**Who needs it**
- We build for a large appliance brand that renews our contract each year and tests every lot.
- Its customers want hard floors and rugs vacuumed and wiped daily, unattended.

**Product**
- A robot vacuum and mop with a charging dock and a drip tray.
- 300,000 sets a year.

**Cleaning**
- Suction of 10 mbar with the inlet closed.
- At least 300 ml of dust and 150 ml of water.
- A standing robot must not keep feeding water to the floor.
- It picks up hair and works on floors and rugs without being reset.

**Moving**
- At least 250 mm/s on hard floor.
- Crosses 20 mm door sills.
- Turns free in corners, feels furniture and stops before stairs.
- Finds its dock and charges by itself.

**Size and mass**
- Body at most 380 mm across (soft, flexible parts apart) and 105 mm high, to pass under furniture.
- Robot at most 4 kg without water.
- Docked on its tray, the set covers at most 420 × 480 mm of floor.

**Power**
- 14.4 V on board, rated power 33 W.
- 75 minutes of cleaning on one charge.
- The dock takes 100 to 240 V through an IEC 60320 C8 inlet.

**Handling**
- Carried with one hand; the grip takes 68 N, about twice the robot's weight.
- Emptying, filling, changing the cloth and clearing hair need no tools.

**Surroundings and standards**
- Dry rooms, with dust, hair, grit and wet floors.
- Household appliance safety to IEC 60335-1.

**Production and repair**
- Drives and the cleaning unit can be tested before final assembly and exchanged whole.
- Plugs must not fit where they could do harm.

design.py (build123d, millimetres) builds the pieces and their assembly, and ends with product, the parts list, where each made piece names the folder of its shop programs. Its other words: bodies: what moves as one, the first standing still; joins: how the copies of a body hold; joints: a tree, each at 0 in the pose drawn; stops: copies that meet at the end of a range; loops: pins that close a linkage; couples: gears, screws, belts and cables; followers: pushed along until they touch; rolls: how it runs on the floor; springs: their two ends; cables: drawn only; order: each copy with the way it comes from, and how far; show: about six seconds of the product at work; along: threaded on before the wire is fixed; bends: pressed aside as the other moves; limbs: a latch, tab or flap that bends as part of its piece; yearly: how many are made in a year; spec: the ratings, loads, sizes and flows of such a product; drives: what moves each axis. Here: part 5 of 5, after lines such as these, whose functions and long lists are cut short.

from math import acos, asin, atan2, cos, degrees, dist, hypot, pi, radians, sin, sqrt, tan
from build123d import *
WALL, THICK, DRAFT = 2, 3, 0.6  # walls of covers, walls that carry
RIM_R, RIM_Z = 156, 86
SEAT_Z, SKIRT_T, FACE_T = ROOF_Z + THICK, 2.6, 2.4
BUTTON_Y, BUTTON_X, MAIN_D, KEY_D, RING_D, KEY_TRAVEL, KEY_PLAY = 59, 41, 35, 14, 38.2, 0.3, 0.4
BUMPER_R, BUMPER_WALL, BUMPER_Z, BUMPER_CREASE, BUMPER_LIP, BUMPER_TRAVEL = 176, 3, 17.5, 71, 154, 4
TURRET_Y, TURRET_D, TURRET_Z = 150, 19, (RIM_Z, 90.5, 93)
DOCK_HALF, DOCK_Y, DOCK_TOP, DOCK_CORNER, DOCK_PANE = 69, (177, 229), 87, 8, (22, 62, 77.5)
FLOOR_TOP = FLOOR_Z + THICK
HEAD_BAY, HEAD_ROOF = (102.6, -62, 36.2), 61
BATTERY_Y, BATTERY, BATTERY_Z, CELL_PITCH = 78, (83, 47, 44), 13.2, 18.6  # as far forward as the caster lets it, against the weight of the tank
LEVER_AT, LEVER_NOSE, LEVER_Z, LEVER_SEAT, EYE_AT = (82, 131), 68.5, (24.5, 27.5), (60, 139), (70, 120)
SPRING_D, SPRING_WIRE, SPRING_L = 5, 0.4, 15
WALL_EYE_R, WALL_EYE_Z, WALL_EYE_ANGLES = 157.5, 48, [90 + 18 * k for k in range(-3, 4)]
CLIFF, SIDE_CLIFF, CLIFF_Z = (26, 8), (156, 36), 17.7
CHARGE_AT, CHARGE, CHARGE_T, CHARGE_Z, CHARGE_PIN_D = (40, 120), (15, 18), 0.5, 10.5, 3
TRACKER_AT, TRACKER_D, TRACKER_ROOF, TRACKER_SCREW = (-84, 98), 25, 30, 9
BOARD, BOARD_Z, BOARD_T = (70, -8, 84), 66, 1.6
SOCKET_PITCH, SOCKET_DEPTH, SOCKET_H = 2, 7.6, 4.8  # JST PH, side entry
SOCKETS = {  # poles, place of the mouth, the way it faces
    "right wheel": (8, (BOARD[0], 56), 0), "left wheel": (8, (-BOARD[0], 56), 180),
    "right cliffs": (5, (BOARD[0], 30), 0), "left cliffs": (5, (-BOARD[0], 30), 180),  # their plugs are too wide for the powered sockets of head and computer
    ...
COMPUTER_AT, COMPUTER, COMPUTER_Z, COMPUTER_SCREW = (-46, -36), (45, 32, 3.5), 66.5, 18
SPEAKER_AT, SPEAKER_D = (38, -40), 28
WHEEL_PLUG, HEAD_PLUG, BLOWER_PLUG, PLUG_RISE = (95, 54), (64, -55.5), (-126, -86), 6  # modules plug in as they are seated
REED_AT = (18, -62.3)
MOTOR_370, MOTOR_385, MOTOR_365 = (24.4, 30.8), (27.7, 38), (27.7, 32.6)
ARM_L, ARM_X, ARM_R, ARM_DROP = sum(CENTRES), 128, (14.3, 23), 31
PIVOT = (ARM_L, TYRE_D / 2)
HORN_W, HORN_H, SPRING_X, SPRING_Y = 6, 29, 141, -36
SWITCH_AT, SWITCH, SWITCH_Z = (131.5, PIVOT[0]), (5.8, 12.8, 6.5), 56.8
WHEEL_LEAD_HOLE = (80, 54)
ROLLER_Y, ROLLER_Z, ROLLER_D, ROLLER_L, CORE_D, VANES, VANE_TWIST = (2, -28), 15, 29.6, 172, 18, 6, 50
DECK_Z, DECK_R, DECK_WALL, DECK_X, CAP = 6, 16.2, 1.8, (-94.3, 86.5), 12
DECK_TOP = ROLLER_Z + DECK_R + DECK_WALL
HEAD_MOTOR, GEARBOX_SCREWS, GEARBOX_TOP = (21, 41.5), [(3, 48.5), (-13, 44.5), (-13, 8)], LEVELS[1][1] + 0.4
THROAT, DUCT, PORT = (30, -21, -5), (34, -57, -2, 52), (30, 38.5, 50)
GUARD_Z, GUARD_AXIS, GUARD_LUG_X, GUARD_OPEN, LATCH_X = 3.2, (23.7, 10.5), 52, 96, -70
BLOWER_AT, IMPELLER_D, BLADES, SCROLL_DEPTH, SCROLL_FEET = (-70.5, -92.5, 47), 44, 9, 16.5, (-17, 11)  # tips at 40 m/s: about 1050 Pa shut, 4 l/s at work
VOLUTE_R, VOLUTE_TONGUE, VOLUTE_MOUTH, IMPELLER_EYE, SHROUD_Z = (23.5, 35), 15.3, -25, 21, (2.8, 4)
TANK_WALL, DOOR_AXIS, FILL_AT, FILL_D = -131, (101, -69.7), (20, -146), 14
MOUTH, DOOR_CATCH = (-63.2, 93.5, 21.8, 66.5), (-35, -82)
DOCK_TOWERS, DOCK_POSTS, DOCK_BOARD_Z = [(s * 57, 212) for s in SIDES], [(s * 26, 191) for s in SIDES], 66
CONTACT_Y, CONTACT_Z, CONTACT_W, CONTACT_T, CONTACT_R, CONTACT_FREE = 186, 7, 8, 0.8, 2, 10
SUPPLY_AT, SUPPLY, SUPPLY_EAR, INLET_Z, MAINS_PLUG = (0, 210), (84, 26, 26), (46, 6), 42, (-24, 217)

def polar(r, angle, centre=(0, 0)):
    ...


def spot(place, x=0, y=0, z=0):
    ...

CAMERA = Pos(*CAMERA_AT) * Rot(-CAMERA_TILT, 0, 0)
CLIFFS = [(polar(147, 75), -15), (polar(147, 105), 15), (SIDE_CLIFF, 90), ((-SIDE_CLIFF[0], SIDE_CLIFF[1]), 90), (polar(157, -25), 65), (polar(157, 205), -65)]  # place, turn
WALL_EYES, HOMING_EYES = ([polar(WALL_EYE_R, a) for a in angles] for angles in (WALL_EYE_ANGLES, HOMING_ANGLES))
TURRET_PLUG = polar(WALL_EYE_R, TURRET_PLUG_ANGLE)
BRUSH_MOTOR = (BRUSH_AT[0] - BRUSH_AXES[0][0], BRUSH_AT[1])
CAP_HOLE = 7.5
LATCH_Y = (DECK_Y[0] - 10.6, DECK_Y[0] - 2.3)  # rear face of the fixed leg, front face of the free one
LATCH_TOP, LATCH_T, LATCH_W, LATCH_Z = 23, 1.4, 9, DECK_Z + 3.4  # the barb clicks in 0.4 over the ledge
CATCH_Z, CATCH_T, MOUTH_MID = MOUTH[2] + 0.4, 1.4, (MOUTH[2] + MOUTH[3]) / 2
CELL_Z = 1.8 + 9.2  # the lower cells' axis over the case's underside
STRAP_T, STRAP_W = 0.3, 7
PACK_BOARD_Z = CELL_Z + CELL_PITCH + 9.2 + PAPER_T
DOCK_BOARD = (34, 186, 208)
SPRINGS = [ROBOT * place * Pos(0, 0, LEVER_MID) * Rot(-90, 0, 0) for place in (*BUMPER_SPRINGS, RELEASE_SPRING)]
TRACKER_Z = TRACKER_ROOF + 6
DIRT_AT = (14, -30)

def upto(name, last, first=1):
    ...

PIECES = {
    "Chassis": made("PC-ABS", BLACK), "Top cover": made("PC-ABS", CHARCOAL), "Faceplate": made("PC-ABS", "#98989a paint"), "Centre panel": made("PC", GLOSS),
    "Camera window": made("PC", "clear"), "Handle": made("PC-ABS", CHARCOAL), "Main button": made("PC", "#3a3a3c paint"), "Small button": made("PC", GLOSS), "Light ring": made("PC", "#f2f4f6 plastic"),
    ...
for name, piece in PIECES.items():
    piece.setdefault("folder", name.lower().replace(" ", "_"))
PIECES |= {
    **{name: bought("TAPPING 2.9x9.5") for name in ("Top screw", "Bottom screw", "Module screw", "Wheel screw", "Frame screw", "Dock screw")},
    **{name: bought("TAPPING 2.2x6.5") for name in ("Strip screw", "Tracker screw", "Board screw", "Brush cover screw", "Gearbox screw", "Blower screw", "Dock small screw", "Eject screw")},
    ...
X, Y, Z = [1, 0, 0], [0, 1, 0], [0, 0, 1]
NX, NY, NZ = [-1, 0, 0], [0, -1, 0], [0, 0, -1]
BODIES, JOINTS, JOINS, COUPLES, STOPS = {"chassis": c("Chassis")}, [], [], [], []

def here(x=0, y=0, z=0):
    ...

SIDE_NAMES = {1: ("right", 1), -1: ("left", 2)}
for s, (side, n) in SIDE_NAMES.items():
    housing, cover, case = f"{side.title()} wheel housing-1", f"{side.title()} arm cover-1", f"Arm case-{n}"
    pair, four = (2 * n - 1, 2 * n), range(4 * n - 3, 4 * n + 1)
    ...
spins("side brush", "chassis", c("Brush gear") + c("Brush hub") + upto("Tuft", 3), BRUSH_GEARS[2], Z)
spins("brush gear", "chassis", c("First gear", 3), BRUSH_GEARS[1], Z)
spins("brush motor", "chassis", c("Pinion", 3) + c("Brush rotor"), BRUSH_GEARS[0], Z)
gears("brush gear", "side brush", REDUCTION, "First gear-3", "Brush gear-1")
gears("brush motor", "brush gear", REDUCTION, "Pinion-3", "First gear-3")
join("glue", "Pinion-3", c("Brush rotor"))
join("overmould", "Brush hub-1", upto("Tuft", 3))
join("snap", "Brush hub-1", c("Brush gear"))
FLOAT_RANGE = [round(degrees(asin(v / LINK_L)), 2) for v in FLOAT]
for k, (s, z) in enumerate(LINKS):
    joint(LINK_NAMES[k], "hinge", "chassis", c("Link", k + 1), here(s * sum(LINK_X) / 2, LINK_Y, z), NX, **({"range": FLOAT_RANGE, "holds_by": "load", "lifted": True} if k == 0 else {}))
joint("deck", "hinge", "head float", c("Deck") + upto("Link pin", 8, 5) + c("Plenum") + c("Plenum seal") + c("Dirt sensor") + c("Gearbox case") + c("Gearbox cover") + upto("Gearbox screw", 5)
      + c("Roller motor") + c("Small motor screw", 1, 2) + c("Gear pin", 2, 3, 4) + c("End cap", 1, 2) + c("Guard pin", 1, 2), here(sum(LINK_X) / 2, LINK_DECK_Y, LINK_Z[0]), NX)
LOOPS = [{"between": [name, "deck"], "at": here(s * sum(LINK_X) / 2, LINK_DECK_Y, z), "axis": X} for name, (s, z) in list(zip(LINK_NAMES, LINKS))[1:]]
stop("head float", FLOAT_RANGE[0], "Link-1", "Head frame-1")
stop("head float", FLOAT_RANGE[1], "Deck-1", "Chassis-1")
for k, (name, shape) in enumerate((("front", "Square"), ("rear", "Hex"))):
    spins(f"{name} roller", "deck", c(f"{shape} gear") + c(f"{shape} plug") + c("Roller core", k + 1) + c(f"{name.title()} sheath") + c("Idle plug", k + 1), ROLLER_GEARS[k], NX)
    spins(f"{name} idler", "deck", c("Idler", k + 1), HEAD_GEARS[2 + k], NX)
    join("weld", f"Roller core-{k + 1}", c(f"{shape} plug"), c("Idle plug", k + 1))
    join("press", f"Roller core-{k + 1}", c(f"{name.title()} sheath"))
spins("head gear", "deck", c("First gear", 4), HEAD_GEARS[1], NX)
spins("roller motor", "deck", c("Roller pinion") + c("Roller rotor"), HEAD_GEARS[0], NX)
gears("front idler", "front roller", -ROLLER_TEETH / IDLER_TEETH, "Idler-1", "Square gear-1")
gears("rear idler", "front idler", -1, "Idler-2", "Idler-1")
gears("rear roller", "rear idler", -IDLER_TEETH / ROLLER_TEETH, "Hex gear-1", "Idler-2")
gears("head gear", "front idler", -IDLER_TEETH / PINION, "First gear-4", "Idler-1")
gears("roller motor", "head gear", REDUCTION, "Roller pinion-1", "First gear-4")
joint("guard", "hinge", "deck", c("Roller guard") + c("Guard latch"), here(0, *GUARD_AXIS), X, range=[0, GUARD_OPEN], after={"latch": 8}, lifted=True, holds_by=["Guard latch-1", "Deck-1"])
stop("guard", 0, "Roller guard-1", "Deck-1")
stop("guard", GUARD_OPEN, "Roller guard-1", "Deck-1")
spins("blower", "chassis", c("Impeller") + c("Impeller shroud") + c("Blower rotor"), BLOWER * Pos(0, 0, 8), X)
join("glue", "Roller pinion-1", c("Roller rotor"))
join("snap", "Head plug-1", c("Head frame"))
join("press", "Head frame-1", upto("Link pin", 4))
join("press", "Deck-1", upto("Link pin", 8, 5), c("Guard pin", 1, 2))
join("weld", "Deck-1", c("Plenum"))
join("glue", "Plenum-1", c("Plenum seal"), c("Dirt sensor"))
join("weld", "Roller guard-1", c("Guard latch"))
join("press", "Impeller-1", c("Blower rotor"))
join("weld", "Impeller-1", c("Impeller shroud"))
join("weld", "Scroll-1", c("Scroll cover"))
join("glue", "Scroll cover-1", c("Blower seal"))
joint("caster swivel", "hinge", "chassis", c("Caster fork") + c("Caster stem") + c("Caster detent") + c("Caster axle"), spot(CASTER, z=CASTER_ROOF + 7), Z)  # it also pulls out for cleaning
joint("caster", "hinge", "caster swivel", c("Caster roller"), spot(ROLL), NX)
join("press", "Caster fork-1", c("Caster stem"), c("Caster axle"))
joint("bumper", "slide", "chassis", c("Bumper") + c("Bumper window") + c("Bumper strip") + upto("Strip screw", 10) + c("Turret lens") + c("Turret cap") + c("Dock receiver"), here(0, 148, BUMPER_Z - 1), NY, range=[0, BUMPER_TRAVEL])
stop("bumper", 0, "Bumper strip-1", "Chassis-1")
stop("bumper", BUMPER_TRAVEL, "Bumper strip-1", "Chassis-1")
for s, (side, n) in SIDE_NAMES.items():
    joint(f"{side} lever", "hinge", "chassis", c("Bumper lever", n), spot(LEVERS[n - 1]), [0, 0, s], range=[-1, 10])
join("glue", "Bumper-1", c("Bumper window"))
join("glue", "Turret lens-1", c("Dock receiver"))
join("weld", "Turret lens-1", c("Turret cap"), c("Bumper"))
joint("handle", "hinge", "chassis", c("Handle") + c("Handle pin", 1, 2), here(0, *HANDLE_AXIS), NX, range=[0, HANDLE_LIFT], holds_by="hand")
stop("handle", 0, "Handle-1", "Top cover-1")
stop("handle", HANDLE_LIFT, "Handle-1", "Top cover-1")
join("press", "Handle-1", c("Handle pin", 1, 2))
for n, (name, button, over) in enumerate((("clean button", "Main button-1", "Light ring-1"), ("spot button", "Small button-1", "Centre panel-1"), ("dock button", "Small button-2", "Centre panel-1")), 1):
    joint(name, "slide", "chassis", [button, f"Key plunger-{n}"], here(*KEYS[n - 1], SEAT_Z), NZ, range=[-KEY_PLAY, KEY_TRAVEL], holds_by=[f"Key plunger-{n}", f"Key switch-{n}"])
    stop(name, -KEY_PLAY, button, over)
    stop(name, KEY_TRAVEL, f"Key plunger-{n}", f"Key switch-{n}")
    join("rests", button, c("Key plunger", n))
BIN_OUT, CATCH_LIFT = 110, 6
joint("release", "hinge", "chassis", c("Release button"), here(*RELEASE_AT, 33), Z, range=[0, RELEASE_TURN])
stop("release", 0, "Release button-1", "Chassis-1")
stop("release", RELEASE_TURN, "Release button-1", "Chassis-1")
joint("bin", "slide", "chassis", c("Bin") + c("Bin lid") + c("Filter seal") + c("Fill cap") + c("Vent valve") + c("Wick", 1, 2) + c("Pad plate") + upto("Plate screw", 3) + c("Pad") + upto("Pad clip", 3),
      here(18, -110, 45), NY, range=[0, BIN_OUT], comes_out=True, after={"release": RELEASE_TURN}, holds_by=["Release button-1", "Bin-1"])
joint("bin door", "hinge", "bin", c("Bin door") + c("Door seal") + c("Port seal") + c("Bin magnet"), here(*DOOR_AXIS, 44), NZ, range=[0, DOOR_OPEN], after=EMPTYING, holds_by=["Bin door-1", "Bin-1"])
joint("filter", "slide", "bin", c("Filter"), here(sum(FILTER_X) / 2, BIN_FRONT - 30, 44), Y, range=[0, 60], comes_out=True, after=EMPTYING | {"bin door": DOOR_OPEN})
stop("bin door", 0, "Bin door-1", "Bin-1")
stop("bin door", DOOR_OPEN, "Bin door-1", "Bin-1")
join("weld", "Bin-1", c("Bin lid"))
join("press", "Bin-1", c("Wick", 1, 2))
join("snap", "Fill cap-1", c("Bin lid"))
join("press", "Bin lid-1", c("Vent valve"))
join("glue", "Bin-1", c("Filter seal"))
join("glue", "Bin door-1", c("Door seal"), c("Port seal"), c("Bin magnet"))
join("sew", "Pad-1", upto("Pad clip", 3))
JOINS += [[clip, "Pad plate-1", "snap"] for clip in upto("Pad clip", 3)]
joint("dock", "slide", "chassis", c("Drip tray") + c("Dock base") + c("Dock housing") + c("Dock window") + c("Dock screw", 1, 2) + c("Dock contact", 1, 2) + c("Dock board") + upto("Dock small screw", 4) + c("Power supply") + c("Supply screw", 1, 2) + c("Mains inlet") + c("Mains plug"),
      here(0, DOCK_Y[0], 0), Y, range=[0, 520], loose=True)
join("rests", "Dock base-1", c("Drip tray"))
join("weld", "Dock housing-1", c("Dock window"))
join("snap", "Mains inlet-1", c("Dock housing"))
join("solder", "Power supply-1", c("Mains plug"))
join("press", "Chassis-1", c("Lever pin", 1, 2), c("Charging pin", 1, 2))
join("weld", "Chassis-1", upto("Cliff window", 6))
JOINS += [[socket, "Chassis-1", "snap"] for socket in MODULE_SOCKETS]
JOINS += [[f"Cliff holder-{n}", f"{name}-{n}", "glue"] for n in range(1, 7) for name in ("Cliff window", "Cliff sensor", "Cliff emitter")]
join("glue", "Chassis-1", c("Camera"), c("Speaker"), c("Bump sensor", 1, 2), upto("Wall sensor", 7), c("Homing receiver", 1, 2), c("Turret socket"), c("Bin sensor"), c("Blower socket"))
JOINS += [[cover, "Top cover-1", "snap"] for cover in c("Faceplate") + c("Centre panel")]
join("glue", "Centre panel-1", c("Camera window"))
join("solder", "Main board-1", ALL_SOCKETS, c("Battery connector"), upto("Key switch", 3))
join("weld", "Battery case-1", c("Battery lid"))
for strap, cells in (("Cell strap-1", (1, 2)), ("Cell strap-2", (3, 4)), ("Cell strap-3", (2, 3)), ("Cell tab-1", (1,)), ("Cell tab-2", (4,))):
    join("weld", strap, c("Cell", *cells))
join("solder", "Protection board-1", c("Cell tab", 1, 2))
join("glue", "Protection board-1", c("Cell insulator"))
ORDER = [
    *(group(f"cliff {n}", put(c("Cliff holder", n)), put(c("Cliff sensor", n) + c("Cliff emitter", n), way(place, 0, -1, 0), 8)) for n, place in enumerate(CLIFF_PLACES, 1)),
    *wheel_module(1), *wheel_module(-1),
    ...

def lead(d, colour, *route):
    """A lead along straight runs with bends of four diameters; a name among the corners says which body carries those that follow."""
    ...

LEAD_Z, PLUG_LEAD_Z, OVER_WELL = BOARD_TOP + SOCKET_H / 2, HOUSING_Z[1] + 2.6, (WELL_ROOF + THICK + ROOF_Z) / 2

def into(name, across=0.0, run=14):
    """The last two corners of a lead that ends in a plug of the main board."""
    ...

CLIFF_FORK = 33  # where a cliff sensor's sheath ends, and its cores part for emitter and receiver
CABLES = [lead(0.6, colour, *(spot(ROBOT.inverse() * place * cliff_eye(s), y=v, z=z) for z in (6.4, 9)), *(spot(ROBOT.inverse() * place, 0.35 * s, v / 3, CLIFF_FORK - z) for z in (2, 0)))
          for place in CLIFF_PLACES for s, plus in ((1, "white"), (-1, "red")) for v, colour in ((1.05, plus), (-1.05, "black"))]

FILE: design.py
for s, (side, n) in SIDE_NAMES.items():
    hub, cliff_top, wall_z = (PIVOT[0], PIVOT[1] + CAP_HOLE), CLIFF_FORK, WALL_EYE_Z + 3
    (front, _), (rear, _) = CLIFFS[n - 1], CLIFFS[n + 3]
    CABLES += [
        *(lead(1.3, colour, f"{side} arm", *((s * x, hub[0] + v, hub[1]) for x in (ARM_X - MOTOR_370[1] - 6, WHEEL_LEAD_HOLE[0])), "chassis", *((s * x, hub[0] + v, PLUG_LEAD_Z) for x in (WHEEL_LEAD_HOLE[0], WHEEL_PLUG[0] - 3.5)))
          for v, colour in ((-1.5, "red"), (0, "black"), (1.5, "blue"))),  # motor pair and encoder lead
        *(lead(1, "grey", *((s * x, SWITCH_AT[1] + v, PLUG_LEAD_Z) for x in (SWITCH_AT[0] - SWITCH[0] / 2, WHEEL_PLUG[0] + 3.5))) for v in (-5, -2)),
        *(lead(1.3, colour, (s * (WHEEL_PLUG[0] - 3), SOCKETS["right wheel"][1][1] + v, LEAD_Z), into(f"{side} wheel", v)[1]) for v, colour in ((-5, "grey"), (-1.5, "blue"), (2, "black"), (5, "red"))),
        lead(1.4, "orange", (s * SIDE_CLIFF[0], SIDE_CLIFF[1], cliff_top), (s * SIDE_CLIFF[0], SIDE_CLIFF[1], OVER_WELL), (s * 96, SIDE_CLIFF[1], OVER_WELL), *into(f"{side} cliffs", 2, 8)),
        lead(1.4, "orange", (*rear, cliff_top), (*rear, LEAD_Z), (s * 95, -50, LEAD_Z), *into(f"{side} cliffs", -2, 23)),
        lead(1.4, "orange", (*front, cliff_top), (*front, 40), *into(f"{side} front", -s, 40)),
        *(lead(1, "grey", (s * EYE_AT[0], EYE_AT[1] + v, FLOOR_TOP + 11), (s * EYE_AT[0], EYE_AT[1] + v, 47), *into(f"{side} front", (8 - v) * s, 21 + v)) for v in (-0.6, 0.6)),
        lead(1.2, "white", (s * HOMING_EYES[0][0], HOMING_EYES[0][1] - 2.5, wall_z), (s * HOMING_EYES[0][0], 128 + 4 * s, wall_z), *into("beacons", 4 * s, 22 + 2 * s)),
        lead(1.6, "red" if s > 0 else "black", (s * CHARGE_AT[0], CHARGE_AT[1], FLOOR_TOP + 3), (s * CHARGE_AT[0], CHARGE_AT[1], 50), *into("charge", s, 14))]
    for k, a in enumerate(WALL_EYE_ANGLES[:5 - n]):
        a = 90 + s * (a - 90)
        detour = [(s * 100, 114, 62)] * (k == 0)
        CABLES.append(lead(1.2, "yellow", (*polar(WALL_EYE_R - 3, a), wall_z), (*polar(WALL_EYE_R - 12, a), wall_z), *detour, *into(f"{side} front", s * (5, 2, -4, -8)[k], 26 + 3 * k)))
for k, colour in ((1, "red"), (-1, "black")):
    blower_end, (bx, by), (hx, hy), head_z = BLOWER_AT[0] - SCROLL_DEPTH - MOTOR_365[1], BLOWER_PLUG, HEAD_PLUG, HEAD_ROOF - PLUG_RISE + 2.4
    roller_side = (DECK_X[1] - MOTOR_385[1] + 4 + k, HEAD_MOTOR[0] - MOTOR_385[0] / 2, HEAD_MOTOR[1])
    CABLES += [
        lead(1.2, colour, (BRUSH_MOTOR[0] + k, BRUSH_MOTOR[1] - 4, LEAD_Z), *into("side brush", -k, 8 + k)),
        lead(1.2, colour, *((x, by + k, z) for x, z in ((blower_end, 42), (blower_end - 7, 42), (blower_end - 7, 31), (blower_end + 7, 31), (blower_end + 7, FLOOR_TOP + 2.4), (bx + 2, FLOOR_TOP + 2.4)))),
        lead(1.4, colour, *((bx - 6, by + k, z) for z in (FLOOR_TOP + SOCKET_H, LEAD_Z)), (-89 - k, -62 + k, LEAD_Z), *into("blower", k, 17 + k)),
        lead(1.4, colour, "deck", roller_side, (roller_side[0], -12, roller_side[2]), "chassis", *((hx + 3 + k, y, head_z) for y in (hy + 18, hy + 3.5))),
        lead(1, colour, "deck", *((x, DIRT_AT[1] + k, DUCT[3] + 0.7) for x in (DIRT_AT[0] + 9, DUCT[0] + 6)), "chassis", *((hx - 3 + k, y, z) for y, z in ((DIRT_AT[1] + k, head_z - 2), (hy + 10, head_z), (hy + 3.5, head_z)))),
        *(lead(d, colour, *((hx + u + k, y, HEAD_ROOF + 6) for y in (hy + 3, hy + 10)), *into("head", u * 2 / 3 + k, 10)) for d, u in ((1.4, 3), (1, -3))),
        lead(1, "grey", *((REED_AT[0] + k, y, HEAD_ROOF + THICK + 1.5) for y in (REED_AT[1] + 1.5, -24)), *into("bin", k, 5)),
        lead(1.1, colour, (SPEAKER_AT[0] + k, SPEAKER_AT[1] + 7, LEAD_Z - 0.7), *into("speaker", k, 8)),
        lead(1.8, "brown" if k > 0 else "blue", "dock", (4.3 * k, DOCK_Y[1] - 14.3, INLET_Z), (4.3 * k, 200 + 1.2 * k, INLET_Z), (46 - 1.2 * k, 200 + 1.2 * k, INLET_Z), (46 - 1.2 * k, MAINS_PLUG[1] - 1.2 * k, 56),
             (MAINS_PLUG[0] + 4 * k, MAINS_PLUG[1] - 1.2 * k, 56), (MAINS_PLUG[0] + 4 * k, MAINS_PLUG[1] - 1.2 * k, WALL + SUPPLY[2] + 11)),
        lead(1.4, colour, "dock", (-39 - k, 212, WALL + SUPPLY[2]), (-39 - k, 212, 82), (-29 - k, DOCK_BOARD[2] - 4.5, 82), (-29 - k, DOCK_BOARD[2] - 4.5, DOCK_BOARD_Z + BOARD_T + 6)),
        lead(1.4, colour, "dock", (29 - k, DOCK_BOARD[2] - 4.5, DOCK_BOARD_Z + BOARD_T + 6), (29 - k, DOCK_BOARD[2] - 4.5, 82 - k), *((k * CHARGE_AT[0], CONTACT_Y + 4.5, z) for z in (82 - k, CONTACT_Z + CONTACT_T)))]
for s, y, z in ((-1, CELL_PITCH / 2 + 2.5, CELL_Z + CELL_PITCH / 2), (-1, -CELL_PITCH / 2 - 2.5, CELL_Z + CELL_PITCH / 2), (1, 0, CELL_Z)):  # taps between the cells
    CABLES.append(lead(0.8, "white", *((s * x, BATTERY_Y + y, BATTERY_Z + h) for x, h in ((32.5 + STRAP_T, z), (37, z), (37, PACK_BOARD_Z + 1), (32.5, PACK_BOARD_Z + 1)))))
CAMERA_SIDE = spot(CAMERA, -4.25, 0, -7.25)
CABLES += [
    lead(1.2, "white", "bumper", (0, TURRET_Y, RIM_Z - 3), (0, TURRET_Y, SEAT_Z - 2), "chassis", (0, TURRET_Y - 1, 65), (-42, 146, 64), (-42, 160, 62), (2, 167, 62), (TURRET_PLUG[0], 167.5, 57),
         *((TURRET_PLUG[0], TURRET_PLUG[1] + SOCKET_DEPTH / 2 + v, WALL_EYE_Z + SOCKET_H / 2) for v in (6.5, 2))),
    lead(1.2, "white", *((TURRET_PLUG[0], TURRET_PLUG[1] - SOCKET_DEPTH / 2 - v, WALL_EYE_Z + SOCKET_H / 2) for v in (0, 22)), *into("beacons", 0, 22)),
    lead(2, "black", (TRACKER_AT[0], TRACKER_AT[1] + 6.5, TRACKER_Z + 1.6), (TRACKER_AT[0], TRACKER_AT[1] + 6.5, 56), *into("tracker", 0, 16)),
    *(lead(1, colour, *((SOCKETS["computer"][1][0] + u, COMPUTER_AT[1] + COMPUTER[1] / 2 + v, COMPUTER_Z + 1.6) for v in (0, 2.6)), *into("computer", u, 2.4))
      for u, colour in ((-3, "red"), (-1, "white"), (1, "grey"), (3, "black"))),
    lead(0.3, "orange", CAMERA_SIDE, (-8, *CAMERA_SIDE[1:]), *((x, CAMERA_SIDE[1], COMPUTER_Z + 1.7) for x in (-15, COMPUTER_AT[0] + COMPUTER[0] / 2)))]

DRIVE = 420
BRUSHES = lambda turns: {"side brush": 360 * turns, "front roller": 1080 * turns, "blower": 2880 * turns}
product = {
    "name": "Robot vacuum and mop with charging dock",
    "yearly": 300000,
    "pieces": PIECES, "bodies": BODIES, "joints": JOINTS, "joins": JOINS, "couples": COUPLES, "stops": STOPS, "loops": LOOPS,
    "followers": [{"joint": f"{side} {what}", "between": pair, "toward": -1} for side, n in SIDE_NAMES.values()
                  for what, pair in (("lever", [f"Bumper lever-{n}", "Bumper-1"]), ("drop switch", [f"Drop plunger-{n}", f"Arm case-{n}"]))],
    "limbs": [{"name": "latch", "of": "Guard latch-1", "box": [[LATCH_Y[1] - 3, 0, -6], [LATCH_Y[1] + 3, LATCH_TOP - 4, 6]], "at": here(LATCH_X, LATCH_Y[1] - LATCH_T / 2, LATCH_TOP - 4), "axis": NX, "range": [0, 8]},
              *({"name": name, "of": "Bin door-1", "box": [[DOOR_CATCH[0] - 6, DOOR_CATCH[1] - 5, z - 2.5], [DOOR_CATCH[0] + 6, DOOR_AXIS[1] - 2.2, z + 2.5]],
                 "at": here(DOOR_CATCH[0], DOOR_AXIS[1] - 2.2, z), "axis": axis, "range": [0, CATCH_LIFT]}
                for name, z, axis in (("door catch", CATCH_Z + CATCH_T / 2, NX), ("upper catch", 2 * MOUTH_MID - CATCH_Z - CATCH_T / 2, X)))],
    "bends": [[f"Dock contact-{n}", f"Charging plate-{n}"] for n in (1, 2)] + [["Eject spring-1", "Bin door-1"]] + [[tuft, "Drip tray-1"] for tuft in upto("Tuft", 3)],
    "springs": [{"copy": f"Wheel spring-{n}", "from": ["chassis", here(s * SPRING_X, SPRING_Y, PIVOT[1] + HORN_H)], "to": [f"{side} arm", here(s * SPRING_X, PIVOT[0] - HORN_W / 2, PIVOT[1] + HORN_H)]} for s, (side, n) in SIDE_NAMES.items()]
    + [{"copy": f"Return spring-{n}", "from": ["chassis", spot(place)], "to": [body, spot(place, z=SPRING_L)]} for n, (place, body) in enumerate(zip(SPRINGS, ("right lever", "left lever", "release")), 1)],
    "rolls": {"along": Y, "wheels": [["right wheel", "Tyre-1"], ["left wheel", "Tyre-2"], ["caster", "Caster roller-1"]]},
    # at the joint: motor torque x ratio x about 0.9 a stage; the peaks are those at the drivers' current limits
    "drives": [{"joint": f"{side} wheel", "by": [f"Wheel motor-{n}", f"Wheel rotor-{n}"], "rated": 0.24, "peak": 1.0, "speed": 480} for side, n in SIDE_NAMES.values()] + [
        {"joint": "front roller", "by": ["Roller motor-1", "Roller rotor-1"], "rated": 0.065, "peak": 0.15, "speed": 7200},
        {"joint": "side brush", "by": ["Brush motor-1", "Brush rotor-1"], "rated": 0.045, "peak": 0.095, "speed": 1870},
        {"joint": "blower", "by": ["Blower motor-1", "Blower rotor-1"], "rated": 0.0076, "peak": 0.013, "speed": 105000}],
    "cables": CABLES, "order": ORDER,
    "show": [{"move": {"clean button": KEY_TRAVEL}, "seconds": 0.3},
             {"move": {"clean button": 0, "roll": -DRIVE, "dock": DRIVE}, "seconds": 1.6},
             {"move": {"roll": -DRIVE / 2, "dock": DRIVE / 2, "head float": FLOAT_RANGE[1], "caster swivel": 0, **BRUSHES(3)}, "seconds": 1.6, "steady": True},
             {"move": {"bumper": BUMPER_TRAVEL, "head float": 0, **BRUSHES(4)}, "seconds": 0.5, "steady": True},
             {"move": {"bumper": 0, "roll": -DRIVE, "dock": DRIVE, **BRUSHES(6)}, "seconds": 1.1, "steady": True},
             {"move": {"roll": 0, "dock": 0}, "seconds": 1.6}],
    "spec": {"grams": 3380 + 580, "volts": 14.4, "watts": 33, "run_hours": 1.25,
             "loads": [{"joint": "handle", "newtons": 68}],  # twice the weight of the robot
             "flows": [{"of": "air", "bar": 0.01, "in": here(0, sum(ROLLER_Y) / 2, DECK_TOP), "out": here(BLOWER_AT[0] - SCROLL_DEPTH / 2, BLOWER_AT[1] - 26, BLOWER_AT[2] + VOLUTE_MOUTH + 3)}]},
}
